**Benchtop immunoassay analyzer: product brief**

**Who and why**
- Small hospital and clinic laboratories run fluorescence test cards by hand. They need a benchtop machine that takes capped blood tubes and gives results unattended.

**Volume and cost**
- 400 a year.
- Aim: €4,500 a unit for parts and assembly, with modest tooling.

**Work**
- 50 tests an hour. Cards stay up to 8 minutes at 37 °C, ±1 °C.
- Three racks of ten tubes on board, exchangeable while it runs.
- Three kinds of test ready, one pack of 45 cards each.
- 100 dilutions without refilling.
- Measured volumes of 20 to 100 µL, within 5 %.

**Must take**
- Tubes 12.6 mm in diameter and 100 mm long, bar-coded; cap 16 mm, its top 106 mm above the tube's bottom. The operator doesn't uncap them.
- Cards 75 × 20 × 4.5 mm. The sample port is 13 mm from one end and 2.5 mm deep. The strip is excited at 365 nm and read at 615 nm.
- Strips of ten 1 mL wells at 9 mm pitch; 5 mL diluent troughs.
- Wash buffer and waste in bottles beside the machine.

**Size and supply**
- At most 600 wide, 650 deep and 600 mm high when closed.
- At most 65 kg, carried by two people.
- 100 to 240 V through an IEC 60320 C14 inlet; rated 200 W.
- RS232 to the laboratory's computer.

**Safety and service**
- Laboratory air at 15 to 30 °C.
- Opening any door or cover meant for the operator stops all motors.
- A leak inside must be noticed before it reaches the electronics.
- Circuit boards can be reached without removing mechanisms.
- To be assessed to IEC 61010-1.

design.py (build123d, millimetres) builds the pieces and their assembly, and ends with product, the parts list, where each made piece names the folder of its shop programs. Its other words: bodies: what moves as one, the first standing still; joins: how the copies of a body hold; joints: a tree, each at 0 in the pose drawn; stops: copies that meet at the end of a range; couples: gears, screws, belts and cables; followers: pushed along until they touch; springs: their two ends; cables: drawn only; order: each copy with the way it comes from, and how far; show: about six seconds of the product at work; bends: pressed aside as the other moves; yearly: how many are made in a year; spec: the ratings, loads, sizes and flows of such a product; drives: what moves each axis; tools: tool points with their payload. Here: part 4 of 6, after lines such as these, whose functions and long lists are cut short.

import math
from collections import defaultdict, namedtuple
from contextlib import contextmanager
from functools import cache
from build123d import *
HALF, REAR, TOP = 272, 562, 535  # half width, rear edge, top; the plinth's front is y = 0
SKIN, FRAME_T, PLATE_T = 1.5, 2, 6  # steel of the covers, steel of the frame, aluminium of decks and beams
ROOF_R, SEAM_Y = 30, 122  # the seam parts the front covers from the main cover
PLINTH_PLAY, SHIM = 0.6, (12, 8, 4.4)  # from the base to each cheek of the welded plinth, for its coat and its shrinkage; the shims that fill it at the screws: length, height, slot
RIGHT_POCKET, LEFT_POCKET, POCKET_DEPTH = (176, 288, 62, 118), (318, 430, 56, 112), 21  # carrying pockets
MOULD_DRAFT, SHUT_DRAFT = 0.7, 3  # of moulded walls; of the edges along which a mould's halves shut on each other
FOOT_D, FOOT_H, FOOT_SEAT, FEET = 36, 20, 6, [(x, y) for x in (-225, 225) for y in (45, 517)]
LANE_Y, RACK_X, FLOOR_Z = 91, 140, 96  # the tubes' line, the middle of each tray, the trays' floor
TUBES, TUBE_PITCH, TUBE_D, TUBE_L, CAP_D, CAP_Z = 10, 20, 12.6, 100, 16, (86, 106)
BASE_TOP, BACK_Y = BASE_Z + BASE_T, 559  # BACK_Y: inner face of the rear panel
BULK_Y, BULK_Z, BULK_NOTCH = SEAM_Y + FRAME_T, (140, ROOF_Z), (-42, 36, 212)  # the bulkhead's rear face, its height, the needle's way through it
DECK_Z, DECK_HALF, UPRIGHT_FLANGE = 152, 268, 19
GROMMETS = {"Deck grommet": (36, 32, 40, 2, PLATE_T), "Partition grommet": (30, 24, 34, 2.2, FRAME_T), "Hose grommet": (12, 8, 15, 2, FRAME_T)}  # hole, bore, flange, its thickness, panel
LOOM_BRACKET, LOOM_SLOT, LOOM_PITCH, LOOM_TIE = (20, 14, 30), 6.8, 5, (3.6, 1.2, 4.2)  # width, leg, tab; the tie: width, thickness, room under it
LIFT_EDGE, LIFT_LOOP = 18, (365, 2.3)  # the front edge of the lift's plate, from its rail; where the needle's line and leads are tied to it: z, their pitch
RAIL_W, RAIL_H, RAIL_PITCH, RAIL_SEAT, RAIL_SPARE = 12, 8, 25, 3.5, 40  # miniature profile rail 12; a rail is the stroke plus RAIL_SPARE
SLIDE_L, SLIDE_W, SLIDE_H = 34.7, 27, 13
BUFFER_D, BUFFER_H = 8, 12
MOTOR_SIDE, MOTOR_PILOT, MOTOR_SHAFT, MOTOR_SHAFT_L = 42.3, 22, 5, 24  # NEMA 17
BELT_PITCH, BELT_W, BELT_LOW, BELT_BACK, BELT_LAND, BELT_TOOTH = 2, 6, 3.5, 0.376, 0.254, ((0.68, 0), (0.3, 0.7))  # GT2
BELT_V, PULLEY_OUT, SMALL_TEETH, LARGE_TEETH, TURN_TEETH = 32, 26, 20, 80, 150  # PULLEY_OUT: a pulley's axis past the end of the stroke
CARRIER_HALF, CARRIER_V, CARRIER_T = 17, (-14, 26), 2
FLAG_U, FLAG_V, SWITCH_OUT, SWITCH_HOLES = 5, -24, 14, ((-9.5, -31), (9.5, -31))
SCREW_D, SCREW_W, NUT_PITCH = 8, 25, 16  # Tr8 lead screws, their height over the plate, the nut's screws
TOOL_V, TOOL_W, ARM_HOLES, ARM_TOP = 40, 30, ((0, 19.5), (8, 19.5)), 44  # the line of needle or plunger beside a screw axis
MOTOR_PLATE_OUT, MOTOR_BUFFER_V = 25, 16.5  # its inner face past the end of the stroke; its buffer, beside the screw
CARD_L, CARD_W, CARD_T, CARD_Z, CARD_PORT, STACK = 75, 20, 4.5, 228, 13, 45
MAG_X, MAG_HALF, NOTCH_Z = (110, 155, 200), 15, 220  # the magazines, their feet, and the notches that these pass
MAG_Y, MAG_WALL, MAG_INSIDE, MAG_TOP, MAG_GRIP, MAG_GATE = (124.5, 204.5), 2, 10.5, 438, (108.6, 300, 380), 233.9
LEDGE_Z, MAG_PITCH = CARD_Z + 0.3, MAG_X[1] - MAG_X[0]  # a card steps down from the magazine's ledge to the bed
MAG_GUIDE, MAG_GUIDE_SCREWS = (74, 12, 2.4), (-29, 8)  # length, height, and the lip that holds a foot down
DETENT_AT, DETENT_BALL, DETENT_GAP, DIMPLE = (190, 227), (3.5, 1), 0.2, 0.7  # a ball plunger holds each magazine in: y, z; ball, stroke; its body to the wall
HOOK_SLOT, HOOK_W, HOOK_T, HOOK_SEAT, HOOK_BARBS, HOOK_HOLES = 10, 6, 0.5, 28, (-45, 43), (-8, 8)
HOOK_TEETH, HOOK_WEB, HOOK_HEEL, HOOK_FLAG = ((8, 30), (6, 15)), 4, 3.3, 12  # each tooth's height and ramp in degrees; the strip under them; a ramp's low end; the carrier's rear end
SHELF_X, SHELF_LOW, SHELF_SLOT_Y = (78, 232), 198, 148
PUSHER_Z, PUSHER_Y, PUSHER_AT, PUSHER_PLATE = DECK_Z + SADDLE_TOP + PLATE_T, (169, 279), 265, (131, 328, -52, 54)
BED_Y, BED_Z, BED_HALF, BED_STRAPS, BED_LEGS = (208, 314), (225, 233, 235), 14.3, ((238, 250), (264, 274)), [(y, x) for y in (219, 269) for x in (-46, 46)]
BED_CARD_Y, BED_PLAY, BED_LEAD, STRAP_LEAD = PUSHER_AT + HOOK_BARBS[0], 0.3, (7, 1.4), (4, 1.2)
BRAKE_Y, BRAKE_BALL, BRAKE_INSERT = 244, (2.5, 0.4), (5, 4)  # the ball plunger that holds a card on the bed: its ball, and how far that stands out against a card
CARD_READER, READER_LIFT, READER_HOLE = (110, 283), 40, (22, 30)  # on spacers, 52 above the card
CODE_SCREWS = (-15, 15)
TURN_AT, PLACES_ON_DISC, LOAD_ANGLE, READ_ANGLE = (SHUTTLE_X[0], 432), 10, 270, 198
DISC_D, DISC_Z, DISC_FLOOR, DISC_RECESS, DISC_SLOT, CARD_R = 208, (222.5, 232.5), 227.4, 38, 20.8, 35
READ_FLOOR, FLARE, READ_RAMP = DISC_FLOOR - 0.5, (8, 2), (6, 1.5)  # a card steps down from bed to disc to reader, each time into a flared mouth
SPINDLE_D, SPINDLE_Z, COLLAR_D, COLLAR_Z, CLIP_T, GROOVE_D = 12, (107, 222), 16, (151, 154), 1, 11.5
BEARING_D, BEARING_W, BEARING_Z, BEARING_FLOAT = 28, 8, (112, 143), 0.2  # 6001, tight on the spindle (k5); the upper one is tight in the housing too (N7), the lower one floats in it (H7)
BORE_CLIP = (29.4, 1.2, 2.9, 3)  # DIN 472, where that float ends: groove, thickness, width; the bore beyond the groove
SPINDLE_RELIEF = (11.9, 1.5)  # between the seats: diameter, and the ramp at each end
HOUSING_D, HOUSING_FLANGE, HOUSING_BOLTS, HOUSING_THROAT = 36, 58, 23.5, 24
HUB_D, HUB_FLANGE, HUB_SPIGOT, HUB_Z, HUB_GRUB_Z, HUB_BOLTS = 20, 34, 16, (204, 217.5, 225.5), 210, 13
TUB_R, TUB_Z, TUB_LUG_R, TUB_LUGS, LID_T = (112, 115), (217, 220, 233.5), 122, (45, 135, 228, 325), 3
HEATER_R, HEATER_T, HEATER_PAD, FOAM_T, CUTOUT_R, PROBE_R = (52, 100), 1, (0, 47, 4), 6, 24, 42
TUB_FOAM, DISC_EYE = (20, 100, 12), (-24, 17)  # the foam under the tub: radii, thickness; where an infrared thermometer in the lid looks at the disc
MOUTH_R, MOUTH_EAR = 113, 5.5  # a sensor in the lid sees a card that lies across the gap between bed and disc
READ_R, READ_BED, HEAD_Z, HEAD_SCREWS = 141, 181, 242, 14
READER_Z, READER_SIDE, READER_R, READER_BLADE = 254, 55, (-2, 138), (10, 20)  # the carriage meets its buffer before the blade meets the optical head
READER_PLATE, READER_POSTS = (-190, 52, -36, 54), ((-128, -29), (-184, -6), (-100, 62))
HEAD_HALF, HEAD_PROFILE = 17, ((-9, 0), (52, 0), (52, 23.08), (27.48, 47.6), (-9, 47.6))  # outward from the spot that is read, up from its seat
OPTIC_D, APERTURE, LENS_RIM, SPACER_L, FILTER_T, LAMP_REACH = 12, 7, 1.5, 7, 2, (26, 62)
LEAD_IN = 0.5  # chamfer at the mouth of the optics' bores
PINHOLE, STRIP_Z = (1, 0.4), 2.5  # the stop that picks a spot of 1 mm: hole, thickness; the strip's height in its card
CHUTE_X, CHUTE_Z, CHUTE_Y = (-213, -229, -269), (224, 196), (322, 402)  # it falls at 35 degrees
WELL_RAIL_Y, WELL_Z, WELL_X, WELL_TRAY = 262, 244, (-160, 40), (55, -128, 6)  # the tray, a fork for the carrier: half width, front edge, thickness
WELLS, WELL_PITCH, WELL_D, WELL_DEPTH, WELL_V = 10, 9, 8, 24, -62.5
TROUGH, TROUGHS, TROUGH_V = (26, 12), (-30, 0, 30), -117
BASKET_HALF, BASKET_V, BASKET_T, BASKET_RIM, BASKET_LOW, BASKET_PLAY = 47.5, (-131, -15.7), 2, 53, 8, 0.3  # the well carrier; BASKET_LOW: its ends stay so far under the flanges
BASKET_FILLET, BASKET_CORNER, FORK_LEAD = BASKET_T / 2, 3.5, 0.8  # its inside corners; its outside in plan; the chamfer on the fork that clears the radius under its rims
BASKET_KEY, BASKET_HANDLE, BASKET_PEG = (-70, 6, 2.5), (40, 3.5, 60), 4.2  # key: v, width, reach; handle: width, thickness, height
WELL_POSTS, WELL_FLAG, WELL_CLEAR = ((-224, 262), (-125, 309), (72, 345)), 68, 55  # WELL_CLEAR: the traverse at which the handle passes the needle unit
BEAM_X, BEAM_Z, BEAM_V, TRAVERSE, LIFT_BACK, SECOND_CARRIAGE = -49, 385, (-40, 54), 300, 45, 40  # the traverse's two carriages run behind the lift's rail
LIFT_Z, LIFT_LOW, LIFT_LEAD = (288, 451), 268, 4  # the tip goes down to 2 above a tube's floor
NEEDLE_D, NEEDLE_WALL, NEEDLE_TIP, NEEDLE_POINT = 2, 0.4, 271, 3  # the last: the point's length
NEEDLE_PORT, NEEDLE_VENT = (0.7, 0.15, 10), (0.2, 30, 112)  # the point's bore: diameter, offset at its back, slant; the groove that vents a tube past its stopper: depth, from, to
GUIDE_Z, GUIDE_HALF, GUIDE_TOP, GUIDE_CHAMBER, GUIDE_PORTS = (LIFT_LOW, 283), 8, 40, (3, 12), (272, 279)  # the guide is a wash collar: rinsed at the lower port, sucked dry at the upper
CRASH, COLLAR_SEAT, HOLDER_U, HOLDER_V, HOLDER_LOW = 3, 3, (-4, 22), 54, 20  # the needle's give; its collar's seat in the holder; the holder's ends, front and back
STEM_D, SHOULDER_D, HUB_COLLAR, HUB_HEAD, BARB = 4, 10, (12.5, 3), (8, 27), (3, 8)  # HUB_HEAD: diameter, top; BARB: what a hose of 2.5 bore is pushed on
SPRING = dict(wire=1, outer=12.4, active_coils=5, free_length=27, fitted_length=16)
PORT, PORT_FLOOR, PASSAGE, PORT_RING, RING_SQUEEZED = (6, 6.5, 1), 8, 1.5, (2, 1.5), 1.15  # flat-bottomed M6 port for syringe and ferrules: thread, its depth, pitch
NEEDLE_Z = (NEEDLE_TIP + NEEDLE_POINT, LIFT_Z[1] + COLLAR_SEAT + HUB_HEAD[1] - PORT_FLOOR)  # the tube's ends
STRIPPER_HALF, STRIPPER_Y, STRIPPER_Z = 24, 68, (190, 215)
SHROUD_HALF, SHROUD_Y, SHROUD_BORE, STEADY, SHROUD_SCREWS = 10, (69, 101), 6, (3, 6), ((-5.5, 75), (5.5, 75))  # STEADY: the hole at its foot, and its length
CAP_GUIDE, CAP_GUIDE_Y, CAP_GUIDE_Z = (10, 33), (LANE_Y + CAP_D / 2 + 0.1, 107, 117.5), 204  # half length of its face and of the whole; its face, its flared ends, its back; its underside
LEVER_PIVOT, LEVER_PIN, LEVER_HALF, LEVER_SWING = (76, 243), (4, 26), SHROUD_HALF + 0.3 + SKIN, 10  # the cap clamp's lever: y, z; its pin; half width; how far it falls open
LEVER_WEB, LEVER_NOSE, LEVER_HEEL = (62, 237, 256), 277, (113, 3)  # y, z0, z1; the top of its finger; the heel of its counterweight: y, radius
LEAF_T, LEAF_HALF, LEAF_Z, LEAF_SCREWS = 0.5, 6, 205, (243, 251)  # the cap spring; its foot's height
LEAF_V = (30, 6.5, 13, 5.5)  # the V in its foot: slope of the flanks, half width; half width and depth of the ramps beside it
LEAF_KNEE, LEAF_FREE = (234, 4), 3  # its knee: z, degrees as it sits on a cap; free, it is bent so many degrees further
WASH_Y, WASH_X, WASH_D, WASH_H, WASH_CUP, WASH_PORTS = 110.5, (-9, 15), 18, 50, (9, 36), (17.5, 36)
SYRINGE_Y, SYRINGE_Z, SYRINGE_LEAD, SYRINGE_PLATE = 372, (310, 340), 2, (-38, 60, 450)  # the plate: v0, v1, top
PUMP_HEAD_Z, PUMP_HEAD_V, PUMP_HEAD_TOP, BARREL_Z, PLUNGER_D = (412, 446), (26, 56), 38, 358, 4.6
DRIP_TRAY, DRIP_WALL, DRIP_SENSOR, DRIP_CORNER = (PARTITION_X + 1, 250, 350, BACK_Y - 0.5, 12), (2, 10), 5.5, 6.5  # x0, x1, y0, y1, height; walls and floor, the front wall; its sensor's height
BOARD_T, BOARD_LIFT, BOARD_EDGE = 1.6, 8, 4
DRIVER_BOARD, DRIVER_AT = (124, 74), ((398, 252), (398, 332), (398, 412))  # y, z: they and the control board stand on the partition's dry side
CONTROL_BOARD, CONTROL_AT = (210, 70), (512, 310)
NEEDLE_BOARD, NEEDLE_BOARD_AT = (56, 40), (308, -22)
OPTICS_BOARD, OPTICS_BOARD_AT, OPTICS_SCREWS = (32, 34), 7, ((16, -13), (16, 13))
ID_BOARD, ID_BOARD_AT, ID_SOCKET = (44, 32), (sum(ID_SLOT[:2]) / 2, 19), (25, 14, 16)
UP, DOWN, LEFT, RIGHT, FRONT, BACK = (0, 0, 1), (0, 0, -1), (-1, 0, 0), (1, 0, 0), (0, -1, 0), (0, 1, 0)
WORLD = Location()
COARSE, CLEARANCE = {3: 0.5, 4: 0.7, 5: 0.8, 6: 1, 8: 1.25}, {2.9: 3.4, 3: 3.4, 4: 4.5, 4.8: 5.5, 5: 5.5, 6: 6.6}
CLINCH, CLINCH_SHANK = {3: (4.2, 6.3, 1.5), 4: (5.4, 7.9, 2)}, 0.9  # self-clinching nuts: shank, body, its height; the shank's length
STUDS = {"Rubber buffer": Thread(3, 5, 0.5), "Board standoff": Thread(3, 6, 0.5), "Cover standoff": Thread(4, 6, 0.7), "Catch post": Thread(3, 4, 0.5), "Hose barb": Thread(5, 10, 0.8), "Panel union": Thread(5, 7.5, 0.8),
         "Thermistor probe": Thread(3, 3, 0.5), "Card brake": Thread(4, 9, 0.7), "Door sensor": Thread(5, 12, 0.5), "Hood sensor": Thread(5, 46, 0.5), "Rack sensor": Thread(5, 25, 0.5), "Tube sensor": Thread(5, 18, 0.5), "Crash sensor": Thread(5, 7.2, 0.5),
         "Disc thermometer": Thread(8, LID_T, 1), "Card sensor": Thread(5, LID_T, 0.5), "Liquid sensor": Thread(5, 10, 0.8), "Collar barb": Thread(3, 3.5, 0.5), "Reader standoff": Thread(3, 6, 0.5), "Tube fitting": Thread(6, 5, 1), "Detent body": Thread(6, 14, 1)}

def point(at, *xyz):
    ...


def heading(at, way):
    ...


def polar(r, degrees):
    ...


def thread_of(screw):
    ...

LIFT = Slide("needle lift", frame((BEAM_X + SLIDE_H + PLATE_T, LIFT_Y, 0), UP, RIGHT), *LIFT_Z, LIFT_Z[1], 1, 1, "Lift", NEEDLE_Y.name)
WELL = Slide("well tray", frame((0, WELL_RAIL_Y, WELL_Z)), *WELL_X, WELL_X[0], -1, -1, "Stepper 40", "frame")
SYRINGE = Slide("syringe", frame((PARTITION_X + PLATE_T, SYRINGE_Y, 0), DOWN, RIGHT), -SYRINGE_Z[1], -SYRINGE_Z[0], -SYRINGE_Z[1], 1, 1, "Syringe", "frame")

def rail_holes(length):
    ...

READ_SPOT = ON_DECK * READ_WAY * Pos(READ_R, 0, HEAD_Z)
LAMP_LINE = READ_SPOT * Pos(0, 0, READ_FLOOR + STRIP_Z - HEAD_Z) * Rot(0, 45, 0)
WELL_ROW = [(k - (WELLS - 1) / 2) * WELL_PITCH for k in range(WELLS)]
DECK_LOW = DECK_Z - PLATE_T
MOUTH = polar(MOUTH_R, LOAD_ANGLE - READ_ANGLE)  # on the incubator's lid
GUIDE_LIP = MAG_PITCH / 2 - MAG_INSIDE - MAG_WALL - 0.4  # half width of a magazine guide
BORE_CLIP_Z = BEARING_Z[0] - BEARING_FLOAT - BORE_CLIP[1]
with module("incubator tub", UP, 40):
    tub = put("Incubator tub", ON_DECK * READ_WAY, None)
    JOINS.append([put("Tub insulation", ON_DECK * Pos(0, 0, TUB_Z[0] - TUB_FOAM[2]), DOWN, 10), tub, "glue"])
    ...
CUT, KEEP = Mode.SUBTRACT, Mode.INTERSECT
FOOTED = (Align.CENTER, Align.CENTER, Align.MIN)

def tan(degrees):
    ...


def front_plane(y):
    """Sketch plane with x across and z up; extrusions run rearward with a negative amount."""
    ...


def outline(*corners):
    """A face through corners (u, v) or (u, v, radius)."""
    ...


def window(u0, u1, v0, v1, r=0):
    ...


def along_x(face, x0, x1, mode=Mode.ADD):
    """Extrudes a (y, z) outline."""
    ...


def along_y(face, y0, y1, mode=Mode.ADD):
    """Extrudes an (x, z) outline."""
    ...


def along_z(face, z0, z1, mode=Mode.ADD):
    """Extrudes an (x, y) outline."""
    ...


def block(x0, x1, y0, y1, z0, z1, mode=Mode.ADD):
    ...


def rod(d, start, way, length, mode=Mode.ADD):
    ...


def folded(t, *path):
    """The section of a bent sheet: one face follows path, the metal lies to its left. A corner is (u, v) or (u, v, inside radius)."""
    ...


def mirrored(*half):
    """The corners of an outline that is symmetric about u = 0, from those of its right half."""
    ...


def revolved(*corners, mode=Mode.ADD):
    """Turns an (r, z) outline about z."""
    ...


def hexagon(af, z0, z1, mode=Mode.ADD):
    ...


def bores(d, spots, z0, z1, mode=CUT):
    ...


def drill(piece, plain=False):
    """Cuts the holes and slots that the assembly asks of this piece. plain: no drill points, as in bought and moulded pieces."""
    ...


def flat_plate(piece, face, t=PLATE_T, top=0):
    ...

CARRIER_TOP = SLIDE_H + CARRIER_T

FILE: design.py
def make_needle_hub():
    (head, top), (collar, thick), bore = HUB_HEAD, HUB_COLLAR, NEEDLE_D / 2 + 0.025
    stem, low, stop = STEM_D / 2, HOLDER_U[0] - COLLAR_SEAT, HOLDER_U[1] - COLLAR_SEAT - CRASH
    with BuildPart() as hub:
        revolved((bore, low + 0.3), (bore + 0.3, low), (stem - 0.3, low), (stem, low + 0.3), (stem, 0), (collar / 2, 0), (collar / 2, thick), (SHOULDER_D / 2, thick), (SHOULDER_D / 2, stop), (head / 2, stop),
                 (head / 2, top - 0.3), (head / 2 - 0.3, top), (bore, top))
        drill("Needle hub")
    return hub.part


def make_needle():
    """Air passes the stopper along a groove."""
    r, length, (deep, low, high) = NEEDLE_D / 2, NEEDLE_Z[1] - NEEDLE_Z[0], NEEDLE_VENT
    with BuildPart() as needle:
        revolved((r - NEEDLE_WALL, 0), (r, 0), (r, length), (r - NEEDLE_WALL, length))
        along_z(outline((r - deep, 0), (r + deep, 2 * deep), (r + deep, -2 * deep)), low - NEEDLE_POINT, high - NEEDLE_POINT, CUT)
    return needle.part


def make_needle_point():
    """A solid tip parts the stopper. The bore opens downward beside it, 0.5 to 1.9 higher, and so lies inside a card's port."""
    r = NEEDLE_D / 2
    with BuildPart() as point_:
        revolved((0, -NEEDLE_POINT), (0.05, -NEEDLE_POINT), (r, -0.3), (r, 0), (0, 0))
        drill("Needle point")
    return point_.part


def make_crash_spring():
    with BuildPart() as spring:
        Cylinder(SPRING["outer"] / 2, SPRING["fitted_length"], align=FOOTED)
        Cylinder(SPRING["outer"] / 2 - SPRING["wire"], SPRING["fitted_length"], align=FOOTED, mode=CUT)
    return spring.part


def make_needle_guide():
    with BuildPart() as guide_:
        block(*GUIDE_Z, TOOL_V - GUIDE_HALF, TOOL_V + GUIDE_HALF, 0, GUIDE_TOP)
        drill("Needle guide")
    return guide_.part


def make_motor_plate():
    half = MOTOR_SIDE // 2
    with BuildPart() as plate:
        along_z(window(-SCREW_W - PLATE_T, half, -half, half, 2), 0, PLATE_T)
        bores(MOTOR_PILOT + 0.3, [(0, 0)], 0, PLATE_T)
        drill("Motor plate")
    return plate.part


def make_needle_beam():
    return flat_plate("Needle beam", window(BULK_Y, BACK_Y, *BEAM_V, 1))


def make_lift_plate():
    end, toe, first, back = LIFT.hi + MOTOR_PLATE_OUT, TOOL_V + GUIDE_HALF, -LIFT_BACK - CARRIER_HALF, -LIFT_BACK - SECOND_CARRIAGE - CARRIER_HALF
    flag, near, far, tail = BEAM_Z + FLAG_V, BEAM_Z + CARRIER_V[0], BEAM_Z + CARRIER_V[1], BEAM_Z - CARRIER_V[0]  # the tail passes the motor's pulley
    edge, side, root, heel = 2 - LIFT_BACK, LIFT_EDGE, back + CARRIER_HALF - FLAG_U, LIFT_LOW + 10  # the heel passes over the reader's switch and flag
    with BuildPart() as plate:
        along_z(outline((LIFT_LOW, RAIL_W / 2, 2), (heel, -16, 2), (heel, edge, 2), (near, edge, 3), (near, root, 0), (flag, root, 1), (flag, back, 1), (tail, back, 3), (tail, first, 3), (far, first, 3), (far, edge, 3),
                        (end, edge), (end, side), (GUIDE_Z[1] + 1, side, 3), (GUIDE_Z[1] + 1, toe, 2), (LIFT_LOW, toe, 2)), -PLATE_T, 0)
        block(flag - 1, near, back - 1, root, CARRIER_T - PLATE_T, 1, CUT)  # thinned to pass the home switch
        drill("Lift plate")
    return plate.part


def make_pusher_plate():
    return flat_plate("Pusher plate", window(*PUSHER_PLATE, 4))


def make_reader_plate():
    (u0, u1, v0, v1), (ear_u, ear_v) = READER_PLATE, READER_POSTS[2]
    return flat_plate("Reader plate", outline((u0, v0, 4), (u1, v0, 4), (u1, v1 - 10, 4), (ear_u + 10, ear_v + 8, 4), (ear_u - 10, ear_v + 8, 4), (ear_u - 30, v1, 4), (u0, v1, 4)))


def make_syringe_plate():
    v0, v1, top = SYRINGE_PLATE
    return flat_plate("Syringe plate", window(-top, SYRINGE.hi + MOTOR_PLATE_OUT, v0, v1, 1))


def make_well_rail_plate():
    switch, front, (leg_u, leg_y), end = WELL.lo - WELL_FLAG, CARRIER_V[0] - 0.5, WELL_POSTS[2], CARD_READER[0] + CODE_SCREWS[1] + 6
    leg_v, rear, (wide, long) = leg_y - WELL_RAIL_Y + 8, BELT_V + 24, READER_HOLE
    with BuildPart() as plate:
        along_z(outline((switch - 17, -38, 3), (switch + 13.5, -38, 3), (switch + 13.5, front, 3), (end, front, 3), (end, rear - 10, 3), (leg_u + 10, rear, 3), (leg_u + 10, leg_v, 5), (leg_u - 10, leg_v, 5), (leg_u - 22, rear, 3), (switch - 17, rear, 3)), -PLATE_T, 0)
        along_z(Pos(CARD_READER[0], CARD_READER[1] - WELL_RAIL_Y) * window(-wide / 2, wide / 2, -long / 2, long / 2, 3), -PLATE_T, 0, CUT)  # the code reader looks through
        along_z(Pos(TURN_AT[0], TURN_AT[1] - MOUTH_R - WELL_RAIL_Y) * window(-8, 8, -7, 9, 3), -PLATE_T, 0, CUT)  # room for the card sensor
        drill("Well rail plate")
    return plate.part


def fork_opening():
    inside = BASKET_HALF + BASKET_PLAY
    return window(-inside, inside, WELL_TRAY[1] - 8, BASKET_V[1] + BASKET_PLAY, 2)


def well_tray_blank():
    """A fork in which the well carrier hangs; two notches take its keys."""
    (half, front, thick), (near, far), (key, wide, reach) = WELL_TRAY, CARRIER_V, BASKET_KEY
    inside, root, notch = BASKET_HALF + BASKET_PLAY, BASKET_V[1] + BASKET_PLAY, wide / 2 + BASKET_PLAY
    arm = ((inside, root, 2), (inside, key + notch), (inside + reach, key + notch), (inside + reach, key - notch), (inside, key - notch), (inside, front, 1), (half, front, 1))
    with BuildPart() as tray:
        along_z(outline(*mirrored(*arm, (half, -near, 3), (CARRIER_HALF, -near, 3.5), (CARRIER_HALF, far, 3))), SLIDE_H, SLIDE_H + thick)
        along_z(outline((-WELL_FLAG - 3, FLAG_V, 1), (-half + 1, FLAG_V), (-half + 1, near), (-WELL_FLAG - 3, near, 1)), SLIDE_H, CARRIER_TOP)  # flag
        drill("Well tray")
    return tray.part


def make_well_tray():
    with BuildPart() as tray:
        add(well_tray_blank())
        extrude(Plane.XY.offset(SLIDE_H + WELL_TRAY[2] - FORK_LEAD) * fork_opening(), amount=FORK_LEAD, dir=UP, taper=-45, mode=CUT)
    return tray.part


def basket_form():
    """The well carrier's outside below its rims, as a solid."""
    with BuildPart() as form:
        drafted(window(-BASKET_HALF, BASKET_HALF, *BASKET_V, BASKET_CORNER), -BASKET_T, -WELL_DEPTH - BASKET_T)
        fillet(form.edges().group_by(Axis.Z)[0], BASKET_FILLET + BASKET_T)
    return form.part


BASKET_ROOM = WELL_ROW[-1] + WELL_D / 2 + BASKET_PLAY  # half width of its floor


def basket_ends():
    """Its ends are cut down between the rims."""
    return outline(*mirrored((BASKET_ROOM + 0.3, -BASKET_LOW), (BASKET_ROOM + 0.3 + (1 + BASKET_LOW) * tan(SHUT_DRAFT), 1)))


def basket_finger_hole(reach=1):
    (grip, thick, high), front = BASKET_HANDLE, BASKET_V[0]
    with BuildPart() as opening:
        extrude(front_plane(front + thick) * window(6 - grip / 2, grip / 2 - 6, high - 28, high - 6, 6), amount=thick + reach, dir=FRONT, taper=-MOULD_DRAFT)
    return opening.part


def make_well_carrier():
    """A tub that catches spills. Strips and troughs stand between its pegs and ribs, their flanges free for the fingers."""
    (front, rear), (key, wide, reach), (grip, thick, high), floor, top = BASKET_V, BASKET_KEY, BASKET_HANDLE, -WELL_DEPTH, -BASKET_LOW
    room, beside, r = BASKET_ROOM, TROUGH[1] / 2 + 0.1, BASKET_FILLET
    pegs = [(u + WELL_PITCH / 2, WELL_V + side * (WELL_ROW[-1] - WELL_PITCH / 2)) for u in WELL_ROW[:-1] for side in (-1, 1)] + [((a + b) / 2, TROUGH_V) for a, b in zip(TROUGHS, TROUGHS[1:])]
    with BuildPart() as basket_:
        add(basket_form())
        for side in (-1, 1):
            block(*sorted((side * room, side * BASKET_RIM)), front + BASKET_CORNER + r, rear - BASKET_CORNER - r, -BASKET_T, 0)
            fillet(basket_.edges().filter_by(Axis.Y).sort_by_distance((side * BASKET_HALF, key, -BASKET_T))[0], r)
            with BuildPart() as lug:
                drafted(window(*sorted((side * (BASKET_HALF - 1), side * (BASKET_HALF + reach))), key - wide / 2, key + wide / 2), -BASKET_T, top - 8)
                along_x(outline((key - wide, 0), (key - wide / 2, top), (key, top - 8), (key + wide / 2, top), (key + wide, 0)), -BASKET_RIM, BASKET_RIM, KEEP)
        along_y(basket_ends(), front - 1, rear + 1, CUT)
        for v0, v1 in ((WELL_V - room, WELL_V + room), (front + thick + 0.4, TROUGH_V + beside)):
            with BuildPart(mode=CUT) as bay:
                extrude(Plane.XY.offset(floor) * window(-room, room, v0, v1, BASKET_CORNER - BASKET_T), amount=top - floor, taper=-MOULD_DRAFT)
                fillet(bay.edges().group_by(Axis.Z)[0], r)
        drafted_round(BASKET_PEG, pegs, floor, top - 2)
        for u in TROUGHS:
            drafted(window(u - BASKET_T / 2, u + BASKET_T / 2, front + thick - 1, TROUGH_V - beside), floor, top - 2)
        drafted(window(-grip / 2, grip / 2, front + 0.1, front + 0.1 + thick), top, high)
        fillet(basket_.edges().group_by(Axis.Z)[-1].filter_by(Axis.Y), 8)
        add(basket_finger_hole(), mode=CUT)
    return basket_.part


# ================================================================ the cards' way
def hook_teeth():
    """Each tooth from the side: its steep face, a flat, and the ramp on which it ducks under a card."""
    return [((face, -1), (face, high), (face - 1, high), (heel, HOOK_HEEL), (heel, -1)) for face, (high, slope) in zip(HOOK_BARBS, HOOK_TEETH) for heel in [round(face - 1 - (high - HOOK_HEEL) / tan(slope), 1)]]


def make_card_hook():
    """A spring strip with a tooth at each end, folded up on both sides: the front one draws the lowest card out of a magazine, the rear one pushes it on."""
    (barb, pusher), teeth, web, r = HOOK_BARBS, hook_teeth(), HOOK_WEB / 2, 4 * HOOK_T
    wing, high = web + r + HOOK_T, HOOK_TEETH[0][0] + 1
    with BuildPart() as hook:
        for tooth in teeth:
            with BuildPart() as folded_up:
                along_x(folded(HOOK_T, (-wing, high), (-wing, 0, r), (wing, 0, r), (wing, high)), tooth[-1][0], tooth[0][0])
                along_y(outline(*tooth), -2 * wing, 2 * wing, KEEP)
        edge = ((web, barb), (web, barb + 2), (HOOK_W / 2, barb + 6), (HOOK_W / 2, HOOK_FLAG - 1), (web, HOOK_FLAG + 3), (web, teeth[1][-1][0]))  # narrower at the rear, to duck without dragging the card back
        along_z(Rot(0, 0, -90) * outline(*mirrored(*edge)), 0, HOOK_T)
        drill("Card hook")
    return hook.part


def drafted(face, z0, z1, mode=Mode.ADD):
    """Extrudes an (x, y) outline from z0 to z1, narrowing by the mould's draft."""
    extrude(Plane.XY.offset(z0) * face, amount=abs(z1 - z0), dir=UP if z1 > z0 else DOWN, taper=MOULD_DRAFT, mode=mode)


def drafted_round(d, spots, z0, z1, mode=Mode.ADD):
    with Locations(*[Plane((x, y, z0), z_dir=UP if z1 > z0 else DOWN) for x, y in spots]):
        Cone(d / 2, d / 2 - abs(z1 - z0) * tan(MOULD_DRAFT), abs(z1 - z0), align=FOOTED, mode=mode)


BED_CHANNEL = CARD_W / 2 + BED_PLAY


def bed_windows():
    """Under the straps that hold a card down the floor is open, to let the mould through; a ramp leads the card's nose under each."""
    (run, rise), low, under, lean = STRAP_LEAD, BED_Z[0] - PUSHER_Z, BED_Z[1] - PUSHER_Z, tan(SHUT_DRAFT)
    with BuildPart() as windows:
        for u0, u1 in BED_STRAPS:
            near, far = u0 - 0.3, u1 + 0.3
            along_y(outline((near - (under + rise - low) * lean, low), (far + (under - low) * lean, low), (far, under), (u0 + run, under), (near, under + rise)), -BED_HALF, BED_HALF)
        drafted(window(*BED_Y, -BED_CHANNEL - 0.4, BED_CHANNEL + 0.4), low, BED_Z[2] - PUSHER_Z, KEEP)
    return windows.part


def bed_leg_hollows():
    with BuildPart() as hollows:
        drafted_round(6.8, BED_LEGS, CARD_Z - PUSHER_Z, 5)
        drafted_round(CLEARANCE[3] + 0.15, BED_LEGS, 5, 0)
    return hollows.part


def card_bed_moulding():
    (low, wall, roof), floor, (u0, u1) = [z - PUSHER_Z for z in BED_Z], CARD_Z - PUSHER_Z, BED_Y
    with BuildPart() as bed:
        for side in (-1, 1):
            along_y(outline((u0 + 0.1, low), (u1 - 0.1, low), (u1 - 0.1, floor), (u0 + BED_LEAD[0], floor), (u0 + 0.1, floor - BED_LEAD[1])), *sorted((side * HOOK_SLOT / 2, side * (BED_HALF - 1))))
            drafted(outline(*[(u, side * v) for u, v in ((u0, BED_CHANNEL + 2), (u0 + 8, BED_CHANNEL), (u1, BED_CHANNEL), (u1, BED_HALF), (u0, BED_HALF))]), low, wall)
        for u, v in BED_LEGS:
            block(u - 5, u + 5, *sorted((math.copysign(BED_HALF - 1, v), v)), low, floor)
        for strap in BED_STRAPS:
            drafted(window(*strap, 0.15 - BED_HALF, BED_HALF - 0.15), wall, roof)
        bores(11, BED_LEGS, low, floor, Mode.ADD)
        drafted_round(11, BED_LEGS, low, 0)
        add([bed_windows(), bed_leg_hollows()], mode=CUT)
    return bed.part


def make_card_bed():
    with BuildPart() as bed:
        add(card_bed_moulding())
        drill("Card bed")
    return bed.part


def make_magazine_shelf():
    with BuildPart() as shelf:
        along_x(folded(FRAME_T, (MAG_Y[1], NOTCH_Z), (BULK_Y, NOTCH_Z), (BULK_Y, SHELF_LOW)), *SHELF_X)
        for x in MAG_X:
            along_z(window(x - HOOK_SLOT / 2, x + HOOK_SLOT / 2, SHELF_SLOT_Y, MAG_Y[1] + 9, 2), NOTCH_Z - 3, NOTCH_Z + 1, CUT)
        drill("Magazine shelf")
    return shelf.part


def make_magazine_guide():
    (length, high, lip), foot = MAG_GUIDE, MAG_PITCH / 2 - MAG_HALF - 0.3
    with BuildPart() as guide_:
        along_x(outline(*mirrored((foot, 0), (foot, lip), (GUIDE_LIP, lip), (GUIDE_LIP, high))), -length / 2, length / 2)
        drill("Magazine guide")
    return guide_.part


def magazine_plan(depth, inset_, r):
    """The left half's outside or inside from above, with its draft."""
    front, rear, lean = MAG_Y[0] + inset_, MAG_Y[1] - inset_, depth * tan(MOULD_DRAFT)
    return outline((0, front), (-depth, front + lean, r), (-depth, rear - lean, r), (0, rear))


def magazine_gate():
    """From the front: all that is open between the side walls, up to the gate."""
    return outline((0, NOTCH_Z - 40), (0, MAG_GATE), (-MAG_INSIDE, MAG_GATE - MAG_INSIDE * tan(SHUT_DRAFT)), (-MAG_INSIDE, NOTCH_Z - 40))


def magazine_height():
    """From the front: its sole clears the notch in the fascia, and its top leans, for the mould shuts along it."""
    sole = NOTCH_Z + 0.15
    return outline((0, sole), (0, MAG_TOP), (-MAG_HALF, MAG_TOP - MAG_HALF * tan(SHUT_DRAFT)), (-MAG_HALF, sole))


def magazine_hollow():
    with BuildPart() as hollow:
        along_z(magazine_plan(MAG_INSIDE, MAG_WALL, MAG_WALL / 2), NOTCH_Z, MAG_TOP)
        along_y(magazine_height(), *MAG_Y, KEEP)
        along_y(magazine_gate(), MAG_Y[0] - 50, MAG_Y[1] + 50)
    return hollow.part


def magazine_half():
    """The left half; the cards lie on its ledge, and leave by the gate at the back."""
    (front, rear), (grip, low, high), wall, outer, gap = MAG_Y, MAG_GRIP, MAG_WALL, MAG_INSIDE + MAG_WALL, HOOK_SLOT / 2
    side = lambda x: Plane.YZ.offset(x)
    with BuildPart() as half:
        along_z(magazine_plan(outer, 0, 1.5 * wall), NOTCH_Z, MAG_TOP)
        along_y(magazine_height(), front - 1, rear + 1, KEEP)
        add(magazine_hollow(), mode=CUT)
        with BuildPart() as ledge:  # over its root the cards leave room for a small radius only
            under, fall = LEDGE_Z - wall, (MAG_INSIDE - gap) * tan(MOULD_DRAFT)
            section = ((-MAG_INSIDE, under - wall), (-MAG_INSIDE, under, wall / 2), (-gap, under + fall), (-gap, LEDGE_Z - fall), (-MAG_INSIDE, LEDGE_Z, wall / 4), (-MAG_INSIDE, LEDGE_Z + wall), (-MAG_INSIDE - 1, LEDGE_Z + wall), (-MAG_INSIDE - 1, under - wall))
            along_y(outline(*section), front, rear)
            along_z(outline((0, front + 0.6), (-MAG_INSIDE, front + 0.45), (-outer, front + wall), (-outer, rear - wall), (-MAG_INSIDE, rear - 0.45), (0, rear - 0.6)), NOTCH_Z, MAG_GATE, KEEP)
        extrude(side(-MAG_INSIDE) * window(front + 0.6, front + wall, LEDGE_Z - 1, MAG_GATE + 1), amount=MAG_INSIDE - gap - 0.2, dir=RIGHT, taper=MOULD_DRAFT)  # keeps the lowest card from sliding forward
        block(-MAG_HALF, -MAG_INSIDE, front + 0.4, rear - 0.4, NOTCH_Z + 0.5, NOTCH_Z + wall)  # foot
        along_x(outline((grip, low, 4), (front + 1, low), (front + 1, high), (grip, high, 4)), -wall, 0)
        extrude(side(-wall) * window(SEAM_Y - wall, SEAM_Y, low, high), amount=MAG_HALF - wall, dir=LEFT, taper=MOULD_DRAFT)  # stops on the bulkhead
        fillet([e for e in half.edges().filter_by(Axis.Z) if abs((e @ 0.5).X + wall) < 0.01 and (e @ 0.5).Y > grip + 1], wall / 2)  # the grip's roots
        (y, z), r = DETENT_AT, DETENT_BALL[0] / 2 + 0.02
        with Locations(Plane((DIMPLE + 0.02 - outer - r, y, z), z_dir=LEFT)):
            Sphere(r, mode=CUT)  # the detent's dimple, and the ramp that leads the ball to it
        along_z(outline((-outer, rear - 6), (DIMPLE + 0.3 - outer, rear + 1), (-outer, rear + 1)), z - 2, z + 2, CUT)
    return half.part


def make_magazine_left():
    return magazine_half()


def make_magazine_right():
    with BuildPart() as half:
        add(magazine_half())
        mirror(about=Plane.YZ, mode=Mode.REPLACE)
    return half.part


def make_card_chute():
    (toe, leg, lip), (top, low) = CHUTE_X, CHUTE_Z
    with BuildPart() as chute:
        along_y(folded(SKIN, (lip, low), (leg, top), (leg, DECK_Z), (toe, DECK_Z)), *CHUTE_Y)
        drill("Card chute")
    return chute.part


# ================================================================ incubator and reader
def make_bearing_housing():
    (groove_d, clip_t, _, beyond), r, throat = BORE_CLIP, HOUSING_D / 2, HOUSING_THROAT / 2
    low, high, tight, sliding = BORE_CLIP_Z - beyond, BEARING_Z[1] + BEARING_W, BEARING_D / 2 - 0.005, BEARING_D / 2 + 0.005
    shoulder, groove = BEARING_Z[0] + BEARING_W + BEARING_FLOAT, BORE_CLIP_Z + clip_t + 0.1
    with BuildPart() as housing:
        revolved((sliding + 0.5, low), (r, low), (r, DECK_LOW - PLATE_T), (HOUSING_FLANGE / 2, DECK_LOW - PLATE_T), (HOUSING_FLANGE / 2, DECK_LOW), (r, DECK_LOW), (r, high - 0.5), (r - 0.5, high),
                 (tight + 0.5, high), (tight, high - 0.5), (tight, BEARING_Z[1]), (throat, BEARING_Z[1]), (throat, shoulder), (sliding, shoulder),
                 (sliding, groove), (groove_d / 2, groove), (groove_d / 2, BORE_CLIP_Z), (sliding, BORE_CLIP_Z), (sliding, low + 0.5))
        drill("Bearing housing")
    return housing.part


def spindle_relief():
    """Its corners (r, z), from the lower seat up."""
    (d, ramp), seat, low, high = SPINDLE_RELIEF, SPINDLE_D / 2 + 0.005, BEARING_Z[0] + BEARING_W + 1, BEARING_Z[1] - 1
    return (seat, low), (d / 2, low + ramp), (d / 2, high - ramp), (seat, high)


def make_spindle():
    (low, high), r, slip, groove = SPINDLE_Z, SPINDLE_D / 2 + 0.005, SPINDLE_D / 2 - 0.015, BEARING_Z[0]
    with BuildPart() as spindle:  # the groove is DIN 471's for 12 mm
        revolved((0, low), (r - 0.5, low), (r, low + 0.5), (r, groove - CLIP_T - 0.1), (GROOVE_D / 2, groove - CLIP_T - 0.1), (GROOVE_D / 2, groove), (r, groove), *spindle_relief(),
                 (r, COLLAR_Z[0]), (COLLAR_D / 2, COLLAR_Z[0]), (COLLAR_D / 2, COLLAR_Z[1]), (slip, COLLAR_Z[1]), (slip, high - 0.5), (slip - 0.5, high), (0, high))
    return spindle.part


def make_disc_hub():
    (low, flange, high), bore = HUB_Z, SPINDLE_D / 2
    with BuildPart() as hub:
        revolved((bore + 0.5, low), (HUB_D / 2, low), (HUB_D / 2, flange), (HUB_FLANGE / 2, flange), (HUB_FLANGE / 2, DISC_Z[0]), (HUB_SPIGOT / 2 - 0.04, DISC_Z[0]), (HUB_SPIGOT / 2 - 0.04, high - 0.5), (HUB_SPIGOT / 2 - 0.54, high),
                 (bore, high), (bore, low + 0.5))
        drill("Disc hub")
    return hub.part

def make_incubator_disc():
    thick, floor, flank, mouth = DISC_Z[1] - DISC_Z[0], DISC_FLOOR - DISC_Z[0], DISC_SLOT / 2, DISC_D / 2 + 2
    with BuildPart() as disc:
        Cylinder(DISC_D / 2, thick, align=FOOTED)
        with BuildSketch(Plane.XY.offset(floor)):
            Circle(DISC_RECESS)
            with PolarLocations(0, PLACES_ON_DISC, -90):
                add(outline(*mirrored((flank, DISC_RECESS / 2), (flank, mouth - FLARE[0]), (flank + FLARE[1], mouth))))
        extrude(amount=thick, mode=CUT)
        bores(HUB_SPIGOT, [(0, 0)], 0, thick)
        drill("Incubator disc")
    return disc.part


def make_incubator_flag():
    return flat_plate("Incubator flag", outline((-14, -9, 1), (-14, 9, 1), (-22, 9, 2), (-36, 3, 1), (-36, -3, 1), (-22, -9, 2)), FRAME_T, FRAME_T)


LUG_SPOTS, LUG_D = [polar(TUB_LUG_R, a - READ_ANGLE) for a in TUB_LUGS], 11
TUB_WALL = TUB_R[1] - TUB_R[0]


def read_bed_hollow():
    with BuildPart() as hollow:
        extrude(Plane.XY.offset(TUB_Z[0]) * window(DISC_D / 2 + 1 + TUB_WALL, READ_BED + 5, -DISC_SLOT / 2, DISC_SLOT / 2, 2), amount=READ_FLOOR - TUB_WALL - TUB_Z[0], dir=UP, taper=SHUT_DRAFT)
        fillet(hollow.edges().group_by(Axis.Z)[-1], TUB_WALL / 2)
    return hollow.part


def make_incubator_tub():
    (inner_r, outer_r), (low, floor, rim), lean = TUB_R, TUB_Z, tan(MOULD_DRAFT)
    channel, side, start = DISC_SLOT / 2, DISC_SLOT / 2 + TUB_WALL + 0.4, DISC_D / 2 + 1
    head_spots = [(READ_R, -HEAD_SCREWS), (READ_R, HEAD_SCREWS)]
    way_out = lambda half, z: outline(*mirrored((half, z, channel - CARD_W / 2), (half + (HEAD_Z - z) * lean, HEAD_Z + 1)))
    with BuildPart() as tub:
        revolved((HUB_FLANGE / 2 + 2, low), (outer_r, low), (outer_r - (rim - low) * lean, rim), (inner_r + (rim - floor) * lean, rim), (inner_r, floor, TUB_WALL / 2), (HUB_FLANGE / 2 + 2, floor))
        drafted_round(LUG_D, LUG_SPOTS, low, rim)
        for a in TUB_LUGS:
            drafted(Rot(0, 0, a - READ_ANGLE) * window(outer_r - 1, TUB_LUG_R - 3, -1.5, 1.5), low, rim)
        for near, top in ((start, READ_FLOOR), (inner_r + 0.3, rim)):
            drafted(window(near, READ_BED, -side, side), low, top)
        drafted(window(READ_R + HEAD_PROFILE[0][0], READ_BED - 0.21, 0.21 - side, side - 0.21), rim, HEAD_Z)  # the optical head's seat
        drafted_round(7.4, head_spots, low, HEAD_Z)
        along_x(way_out(channel, READ_FLOOR), start - 1, READ_BED + 1, CUT)  # the way out, under the optics
        mouth = Rot(0, 0, -90) * outline(*mirrored((channel + FLARE[1], inner_r - 2), (channel - FLARE[1] / 2, inner_r - 2 + 1.5 * FLARE[0])))
        extrude(Plane.XY.offset(READ_FLOOR) * mouth, amount=rim - READ_FLOOR, dir=UP, taper=-MOULD_DRAFT, mode=CUT)
        extrude(Rot(0, 0, LOAD_ANGLE - READ_ANGLE) * (Plane.YZ.offset(inner_r - 5) * way_out(channel + 2, floor + 2)), amount=10, mode=CUT)  # the way in
        add(read_bed_hollow(), mode=CUT)
        for flank in (-1, 1):  # the cards overhang the disc, and meet the bed on a ramp if they hang low
            along_x(outline(*[(flank * v, z) for v, z in ((side - READ_RAMP[0], READ_FLOOR), (side, READ_FLOOR), (side, READ_FLOOR - READ_RAMP[1]))]), start - 1, inner_r - 1.2, CUT)
        for d, spots, top in ((CLEARANCE[4], LUG_SPOTS, rim), (CLEARANCE[3], head_spots, HEAD_Z)):
            drafted_round(d + 2 * (top - low) * lean, spots, top, low, CUT)
    return tub.part


def make_incubator_lid():
    with BuildPart() as lid:
        with BuildSketch():
            Circle(TUB_R[1])
            with Locations(*LUG_SPOTS):
                Circle(9)
            with Locations(MOUTH):
                Circle(MOUTH_EAR)
            add(window(READER_R[0] - READER_BLADE[1] - 4, 2 * TUB_R[1], -3, 3, 2), mode=CUT)  # for the reader's finger
        extrude(amount=-LID_T)
        drill("Incubator lid")
    return lid.part


def split_ring(t):
    with BuildPart() as ring:
        revolved((HEATER_R[0], 0), (HEATER_R[1], 0), (HEATER_R[1], t), (HEATER_R[0], t))
        block(0, 2 * HEATER_R[1], -6, 6, 0, t, CUT)
    return ring.part


def make_lid_insulation():
    return split_ring(FOAM_T)


def make_tub_insulation():
    inner_r, outer_r, t = TUB_FOAM
    return make_ring(2 * outer_r, 2 * inner_r, t)


def make_optical_head():
    lamp = READ_SPOT.inverse() * LAMP_LINE
    with BuildPart() as head_:
        along_y(outline(*HEAD_PROFILE), -HEAD_HALF, HEAD_HALF)
        for at, seat, mouth in ((WORLD, LENS_SEAT, HEAD_TOP), (lamp, *LAMP_REACH)):
            rod(APERTURE, at.position, heading(at, UP), seat + 1, CUT)
            rod(OPTIC_D + 0.1, point(at, 0, 0, seat), heading(at, UP), HEAD_TOP, CUT)
            with Locations(at * Pos(0, 0, mouth - LEAD_IN)):
                Cone(OPTIC_D / 2 + 0.05, OPTIC_D / 2 + 0.05 + 2 * LEAD_IN, 2 * LEAD_IN, align=FOOTED, mode=CUT)
        drill("Optical head")
    return head_.part


def make_pinhole():
    with BuildPart() as stop:
        revolved((PINHOLE[0] / 2, 0), (OPTIC_D / 2, 0), (OPTIC_D / 2, PINHOLE[1]), (PINHOLE[0] / 2, PINHOLE[1]))
    return stop.part


def make_lens_spacer():
    with BuildPart() as spacer:
        revolved((OPTIC_D / 2 - 1, 0), (OPTIC_D / 2, 0), (OPTIC_D / 2, SPACER_L), (OPTIC_D / 2 - 1, SPACER_L))
    return spacer.part


# ================================================================ liquids and looms
def make_pump_head():
    with BuildPart() as head_:
        block(-PUMP_HEAD_Z[1], -PUMP_HEAD_Z[0], *PUMP_HEAD_V, 0, PUMP_HEAD_TOP)
        drill("Pump head")
    return head_.part


def make_drip_tray():
    """It fills the wet bay's floor from partition to hatch frame and rear panel, under syringe, valves, pumps, unions and all their hose ends."""
    (x0, x1, y0, y1, high), (thin, end_) = DRIP_TRAY, DRIP_WALL
    with BuildPart() as tray:
        block(x0, x1, y0, y1, 0, high)
        along_z(window(x0 + thin, x1 - thin, y0 + end_, y1 - thin, DRIP_CORNER), thin, high, CUT)
        drill("Drip tray")
    return tray.part


def make_wash_well():
    with BuildPart() as well:
        block(*WASH_X, -WASH_D / 2, WASH_D / 2, 0, WASH_H)
        drill("Wash well")
    return well.part


def make_tube_stripper():
    """Holds a tube down by its cap as the needle leaves it, and carries cap guide, shroud and wash well."""
    low, top = STRIPPER_Z
    with BuildPart() as stripper:
        along_x(folded(FRAME_T, (SEAM_Y, low), (SEAM_Y, top), (STRIPPER_Y, top)), -STRIPPER_HALF, STRIPPER_HALF)
        bores(SHROUD_BORE, [(0, LANE_Y)], top - 3, top + 1)
        drill("Tube stripper")
    return stripper.part


def make_needle_shroud():
    """Shuts the needle in from its guide down to the stripper, and steadies it just above the cap. The needle goes further only into a tube that has been sensed and read."""
    with BuildPart() as shroud_:
        block(-SHROUD_HALF, SHROUD_HALF, *SHROUD_Y, STRIPPER_Z[1], STRIPPER_Z[1] + WASH_H)
        drill("Needle shroud")
    return shroud_.part


def cap_guide_outline():
    (flat, half), (face, flare, back) = CAP_GUIDE, CAP_GUIDE_Y
    return outline(*mirrored((flat, face, 10), (half, flare, 2), (half, back, 2)))


def make_cap_guide():
    """Its flared ends set a leaning tube upright as the rack brings it under the needle."""
    with BuildPart() as guide_:
        along_z(cap_guide_outline(), CAP_GUIDE_Z, STRIPPER_Z[1] - FRAME_T)
        drill("Cap guide")
    return guide_.part


def make_clamp_lever():
    """The needle's guide pushes its finger as it arrives over the lane, and so shuts the cap spring on a tube; when it leaves, the counterweight opens it."""
    (py, pz), (y, low, high), (heel_y, r), half = LEVER_PIVOT, LEVER_WEB, LEVER_HEEL, LEVER_HALF
    root, nose, swing = y + 2 * SKIN + 1, LANE_Y - GUIDE_HALF, math.radians(LEVER_SWING)
    heel_z = pz - r + (STRIPPER_Z[1] + r - pz + (heel_y - py) * math.sin(swing)) / math.cos(swing)  # open, it lies on the stripper
    long_ear = outline((root, low), (root, high), (nose - 8, LEVER_NOSE, 3), (nose, LEVER_NOSE, 4), (nose, high, 3), (heel_y + r, high, r), (heel_y + r, heel_z, r), (heel_y - 9, heel_z, r), (nose + 5, low, r))
    with BuildPart() as lever:
        along_z(folded(SKIN, (-half, root), (-half, y), (half, y), (half, root)), low, high)
        along_x(long_ear, -half, SKIN - half)
        along_x(outline((root, low), (root, high), (py + 6, pz + 6, 4), (py + 6, low, 4)), half - SKIN, half)
        drill("Clamp lever")
    return lever.part


def make_cap_spring():
    """Its V centres the cap along the lane and holds it against the cap guide with 3 N; caps of 15 to 17 get 1 to 6 N."""
    (slope, mouth, half, ramp), (knee, lean), y, r = LEAF_V, LEAF_KNEE, LEVER_WEB[0] + SKIN, 4 * LEAF_T
    apex, heel = LANE_Y - CAP_D / 2 / math.cos(math.radians(slope)), y + (knee - LEAF_Z) * tan(lean)
    tip, neck = apex + mouth * tan(slope), heel + 6
    plan = outline((0, apex, 2), *mirrored((-mouth, tip, 1), (-half, tip - ramp, 1), (-half, tip - ramp - 4, 1), (-LEAF_HALF, neck, 2), (-LEAF_HALF, y - 1)))
    with BuildPart() as leaf:
        along_x(folded(LEAF_T, (y, LEAF_SCREWS[1] + 4), (y, knee, r), (heel, LEAF_Z, r), (tip + 1, LEAF_Z)), -half - 1, half + 1)
        along_z(plan, LEAF_Z - 1, LEVER_NOSE, KEEP)
        drill("Cap spring")
    return leaf.part


def make_loom_bracket():
    """The leads cross its tab side by side, under a tie that goes through the slot and round the notched end."""
    (wide, leg, tab), (strap, thick, _) = LOOM_BRACKET, LOOM_TIE
    half = (strap + 1) / 2
    with BuildPart() as bracket:
        along_y(folded(SKIN, (tab, 0), (0, 0), (0, -leg)), -wide / 2, wide / 2)
        for x0, x1 in ((LOOM_SLOT - thick + 0.2, LOOM_SLOT + thick), (tab - 2, tab + 2)):
            along_z(window(x0, x1, -half, half, 0.5), -SKIN, 0, CUT)
        drill("Loom bracket")
    return bracket.part


# ================================================================ boards
def board_outline(size):
    return window(-size[0] / 2, size[0] / 2, -size[1] / 2, size[1] / 2, 2)


def bare_board(piece, size):
    return flat_plate(piece, board_outline(size), BOARD_T, BOARD_T)


def make_driver_board():
    return bare_board("Driver board", DRIVER_BOARD)


def make_control_board():
    return bare_board("Control board", CONTROL_BOARD)


def make_needle_board():
    return bare_board("Needle board", NEEDLE_BOARD)


def make_optics_board():
    return bare_board("Optics board", OPTICS_BOARD)


def make_id_card_board():
    return bare_board("ID card board", ID_BOARD)


# ================================================================ bought: fasteners
HEADS = {"Cap screw": {3: (5.5, 3), 4: (7, 4)}, "Button screw": {3: (5.7, 1.65), 4: (7.6, 2.2)}, "Pan screw": {3: (5.6, 2.4), 4: (8, 3.1), 6: (12, 4.6)}, "Tapping screw": {2.9: (5.5, 2.4), 4.8: (9.1, 4)}}


def make_screw(name):
    kind, (d, length, pitch) = " ".join(name.split()[-3:-1]).capitalize(), thread_of(name)
    (across, high), tip, lead = HEADS[kind][d], *((0.38 * d, 0.12 * d) if pitch else (0.1 * d, 0.8 * d))
    r = across / 2
    crown = {"Cap screw": ((r, high - 0.3), (r - 0.25, high)), "Button screw": ((r, 0.25), (0.8 * r, 0.6 * high), (0.4 * r, high))}.get(kind, ((r, 0.45 * high), (0.88 * r, 0.8 * high), (0.61 * r, high)))
    with BuildPart() as screw:
        revolved((0, -length), (tip, -length), (d / 2, lead - length), (d / 2, 0), (r, 0), *crown, (0, high))
        if kind in ("Cap screw", "Button screw"):
            hexagon(round(d * (1.6 if kind == "Cap screw" else 1.3)) / 2, 0.45 * high, high, CUT)
        else:
            arm, slot = 0.52 * d, 0.11 * d
            along_z(outline(*mirrored((slot, -arm), (slot, -slot), (arm, -slot), (arm, slot), (slot, slot), (slot, arm))), 0.45 * high, high, CUT)
    return screw.part


def make_set_screw():
    with BuildPart() as screw:
        revolved((0, -5), (1.15, -5), (1.5, -4.64), (1.5, 0), (0, 0))
        hexagon(1.5, -2, 0, CUT)
    return screw.part


def make_nut(d, af, high):
    with BuildPart() as nut:
        hexagon(af, 0, high)
        bores(d, [(0, 0)], 0, high)
    return nut.part


def make_clinch_nut(d):
    shank, body, high = CLINCH[d]
    with BuildPart() as nut:
        revolved((d / 2, -CLINCH_SHANK), (shank / 2, -CLINCH_SHANK), (shank / 2, 0), (body / 2, 0), (body / 2, high), (d / 2, high))
    return nut.part


def make_brass_insert(thread, d, length):
    with BuildPart() as insert:
        revolved((thread / 2, 0), (d / 2, 0), (d / 2, -length), (thread / 2, -length))
    return insert.part


def make_earth_stud():
    with BuildPart() as stud:
        revolved((0, 0), (2, 0), (2, 7.5), (1.55, 8), (0, 8))
    return stud.part


def make_pin(d, length):
    r, lead = d / 2, d / 10
    with BuildPart() as pin:
        revolved((0, 0), (r - lead, 0), (r, lead), (r, length - lead), (r - lead, length), (0, length))
    return pin.part


def make_card_brake():
    (d, length, _), (ball, out) = STUDS["Card brake"], BRAKE_BALL
    with BuildPart() as plunger:
        revolved((0, 0), (d / 2 - 0.3, 0), (d / 2, -0.3), (d / 2, 0.3 - length), (d / 2 - 0.3, -length), (0, -length))
        with Locations((0, 0, ball / 2 - out - length)):
            Sphere(ball / 2)
        block(-d, d, -0.3, 0.3, -0.7, 0, CUT)
    return plunger.part


def make_detent_body():
    d, length, _ = STUDS["Detent body"]
    r, room = d / 2, DETENT_BALL[0] / 2 + 0.05
    with BuildPart() as body:
        revolved((room, 0), (r - 0.5, 0), (r, -0.5), (r, 0.5 - length), (r - 0.5, -length), (0, -length), (0, -0.6 * length), (room, -0.6 * length))
        block(-d, d, -0.5, 0.5, -length, 1.2 - length, CUT)
    return body.part


def make_detent_ball():
    with BuildPart() as ball_:
        Sphere(DETENT_BALL[0] / 2)
    return ball_.part


def make_tube_fitting():
    """A knurled M6 nut with its ferrule, for tube of 1.6."""
    d, length, _ = STUDS["Tube fitting"]
    bore = LINE[0] / 2 - 0.3
    with BuildPart() as nut:
        revolved((bore, -PORT_FLOOR), (2.3, -PORT_FLOOR), (2.3, -length - 0.5), (d / 2, -length), (d / 2, 1.5), (4, 1.5), (4, 10), (bore, 10))
    return nut.part


def make_cable_tie():
    (strap, thick, room), near, far = LOOM_TIE, LOOM_SLOT + LOOM_TIE[1] / 2, LOOM_BRACKET[2] - 2
    with BuildPart() as tie_:
        along_y(window(near - thick, far + thick, -SKIN - thick, room + thick, thick), -strap / 2, strap / 2)
        block(far, far + 4.6, -3.1, 3.1, 0.2, 6.6)  # its head
        along_y(window(near, far, -SKIN, room), -strap, strap, CUT)
    return tie_.part


def make_o_ring(bore, cord):
    with BuildPart() as ring:
        Torus((bore + cord) / 2, cord / 2)
    return ring.part


def make_ring(outer, bore, high):
    with BuildPart() as ring:
        Cylinder(outer / 2, high, align=FOOTED)
        if bore:
            Cylinder(bore / 2, high, align=FOOTED, mode=CUT)
    return ring.part


def make_slotted_shim():
    length, high, wide = SHIM
    with BuildPart() as shim:
        along_x(window(-length / 2, length / 2, -high / 2, high / 2, 1), -PLINTH_PLAY / 2, PLINTH_PLAY / 2)
        along_x(window(-wide / 2, wide / 2, -wide / 2, high, wide / 2 - 0.1), -1, 1, CUT)
    return shim.part


def make_circlip(outer_d, inner_d, t, gap):
    with BuildPart() as clip:
        add(make_ring(outer_d, inner_d, t))
        block(0, outer_d, -gap / 2, gap / 2, 0, t, CUT)
    return clip.part


def make_stud(piece, af, high, tail=None, bore=0):
    """A hexagon on a threaded stud: spacers, fittings and barrel sensors. tail: diameter and end of what stands on it."""
    d, length, _ = STUDS[piece]
    with BuildPart() as stud:
        hexagon(af, 0, high)
        rod(d, (0, 0, 0), DOWN, length)
        if tail:
            rod(tail[0], (0, 0, 0), UP, tail[1])
        if piece == "Panel union":
            rod(tail[0], (0, 0, 0), DOWN, length + 7)
        if bore:
            bores(bore, [(0, 0)], -20, 20)
        drill(piece, True)
    return stud.part


def make_rubber_buffer():
    with BuildPart() as buffer:
        revolved((0, -5), (1.5, -5), (1.5, 0), (BUFFER_D / 2, 0), (BUFFER_D / 2, BUFFER_H, 1), (0, BUFFER_H))
    return buffer.part


def make_foot():
    with BuildPart() as foot:
        revolved((3.3, 0), (FOOT_D / 2 + 2, 0), (FOOT_D / 2, -FOOT_H, 5), (7.5, -FOOT_H), (7.5, -FOOT_SEAT), (3.3, -FOOT_SEAT))
    return foot.part


def make_grommet(piece):
    """Its inner lip is a cone, so that it is pushed in from one side."""
    d, bore, flange, lip, t = GROMMETS[piece]
    with BuildPart() as grommet:
        revolved((bore / 2, -t - lip), (d / 2 - 0.5, -t - lip), (d / 2 + 0.8, -t - 0.5), (d / 2 + 0.8, -t), (d / 2, -t), (d / 2, 0), (flange / 2, 0), (flange / 2, lip, 1), (bore / 2, lip))
    return grommet.part


def make_carrying_pocket():
    half, high, floor = (RIGHT_POCKET[1] - RIGHT_POCKET[0]) / 2, (RIGHT_POCKET[3] - RIGHT_POCKET[2]) / 2, POCKET_DEPTH - HALF + DECK_HALF - FRAME_T
    with BuildPart() as pocket:
        along_z(window(-half - 14, half + 14, -high - 6, high + 6, 5), 0, 4)
        along_z(window(-half - 2, half + 2, -high - 2, high + 2, 5), -4, floor + 2)
        along_z(window(-half, half, -high, high, 3), -4, floor, CUT)
        drill("Carrying pocket", True)
    return pocket.part


# ================================================================ bought: drive parts
def rail_section(play):
    half = RAIL_W / 2 + play
    return outline(*mirrored((half, 0), (half, 4.5 + play), (half - 1, 5.5), (half, 6.5 - play), (half, RAIL_H + play)))


def make_rail(length):
    with BuildPart() as rail:
        along_x(rail_section(0), -length / 2, length / 2)
        bores(3.5, [(u, 0) for u in rail_holes(length)], 0, RAIL_H)
        bores(6, [(u, 0) for u in rail_holes(length)], RAIL_SEAT, RAIL_H)
    return rail.part


def make_rail_carriage():
    with BuildPart() as block_:
        block(-SLIDE_L / 2, SLIDE_L / 2, 0.5 - SLIDE_W / 2, SLIDE_W / 2 - 0.5, 3, SLIDE_H - 0.5)  # end caps
        block(-11, 11, -SLIDE_W / 2, SLIDE_W / 2, 3, SLIDE_H)
        along_x(rail_section(0.03), -SLIDE_L, SLIDE_L, CUT)
        drill("Rail carriage", True)
    return block_.part


def make_motor(piece, length, shaft=MOTOR_SHAFT, encoder=0):
    """NEMA 17; its flange lies on z = 0, its socket on the -y side."""
    def square(corner):
        half = MOTOR_SIDE / 2
        return outline(*mirrored((half - corner, -half), (half, corner - half), (half, half - corner), (half - corner, half)))

    with BuildPart() as motor:
        along_z(square(5.5), -length, 0)
        for z in (-length, -8):
            along_z(square(3.5), z, z + 8)
        bores(MOTOR_PILOT, [(0, 0)], 0, 2, Mode.ADD)
        block(-8, 8, -MOTOR_SIDE / 2 - 6, 0, -length, 8 - length)
        if encoder:
            bores(38, [(0, 0)], -length - encoder, -length, Mode.ADD)
        bores(shaft + 0.06, [(0, 0)], 3.95 - length, 2)
        drill(piece, True)
    return motor.part


def make_motor_shaft(length):
    with BuildPart() as shaft:
        bores(MOTOR_SHAFT, [(0, 0)], 4 - length, MOTOR_SHAFT_L, Mode.ADD)
        block(-3, 3, 2, 3, 9, MOTOR_SHAFT_L, CUT)  # the flat for the set screw
    return shaft.part


def make_lead_screw(length):
    with BuildPart() as screw:
        revolved((0, -30), (SCREW_D / 2, -30), (SCREW_D / 2, length - 0.8), (SCREW_D / 2 - 0.8, length), (0, length))
    return screw.part


def make_lead_nut(piece):
    with BuildPart() as nut:
        revolved((SCREW_D / 2 + 0.03, -3.5), (11, -3.5), (11, 0), (5.1, 0), (5.1, 11.5), (SCREW_D / 2 + 0.03, 11.5))
        drill(piece, True)
    return nut.part


def make_pulley(teeth, bore, flange, hub=0, piece=None):
    """GT2, with two flanges, as it stands over its plate."""
    r, (root, _), (tip, deep) = teeth * BELT_PITCH / (2 * math.pi) - BELT_LAND, *BELT_TOOTH
    with BuildPart() as pulley:
        with BuildSketch(Plane.XY.offset(3)):
            Circle(r)
            with PolarLocations(0, teeth, 180 / teeth):
                add(outline((r - deep - 0.06, -tip), (r + 0.02, -root - 0.04), (r + 0.02, root + 0.04), (r - deep - 0.06, tip)), mode=CUT)
        extrude(amount=BELT_W + 1)
        for z in (2, 10):
            bores(flange, [(0, 0)], z, z + 1, Mode.ADD)
        if hub:
            bores(hub, [(0, 0)], 10, 18, Mode.ADD)
            drill(piece, True)
        bores(bore, [(0, 0)], 0, 20)
    return pulley.part


def make_idler_stud():
    with BuildPart() as stud:
        revolved((0, -9.7), (2, -9.7), (2, 0), (4, 0), (4, 1.9), (2.47, 1.9), (2.47, 11.1), (4, 11.1), (4, 12.5), (0, 12.5))
        hexagon(2.5, 10.5, 12.5, CUT)
    return stud.part
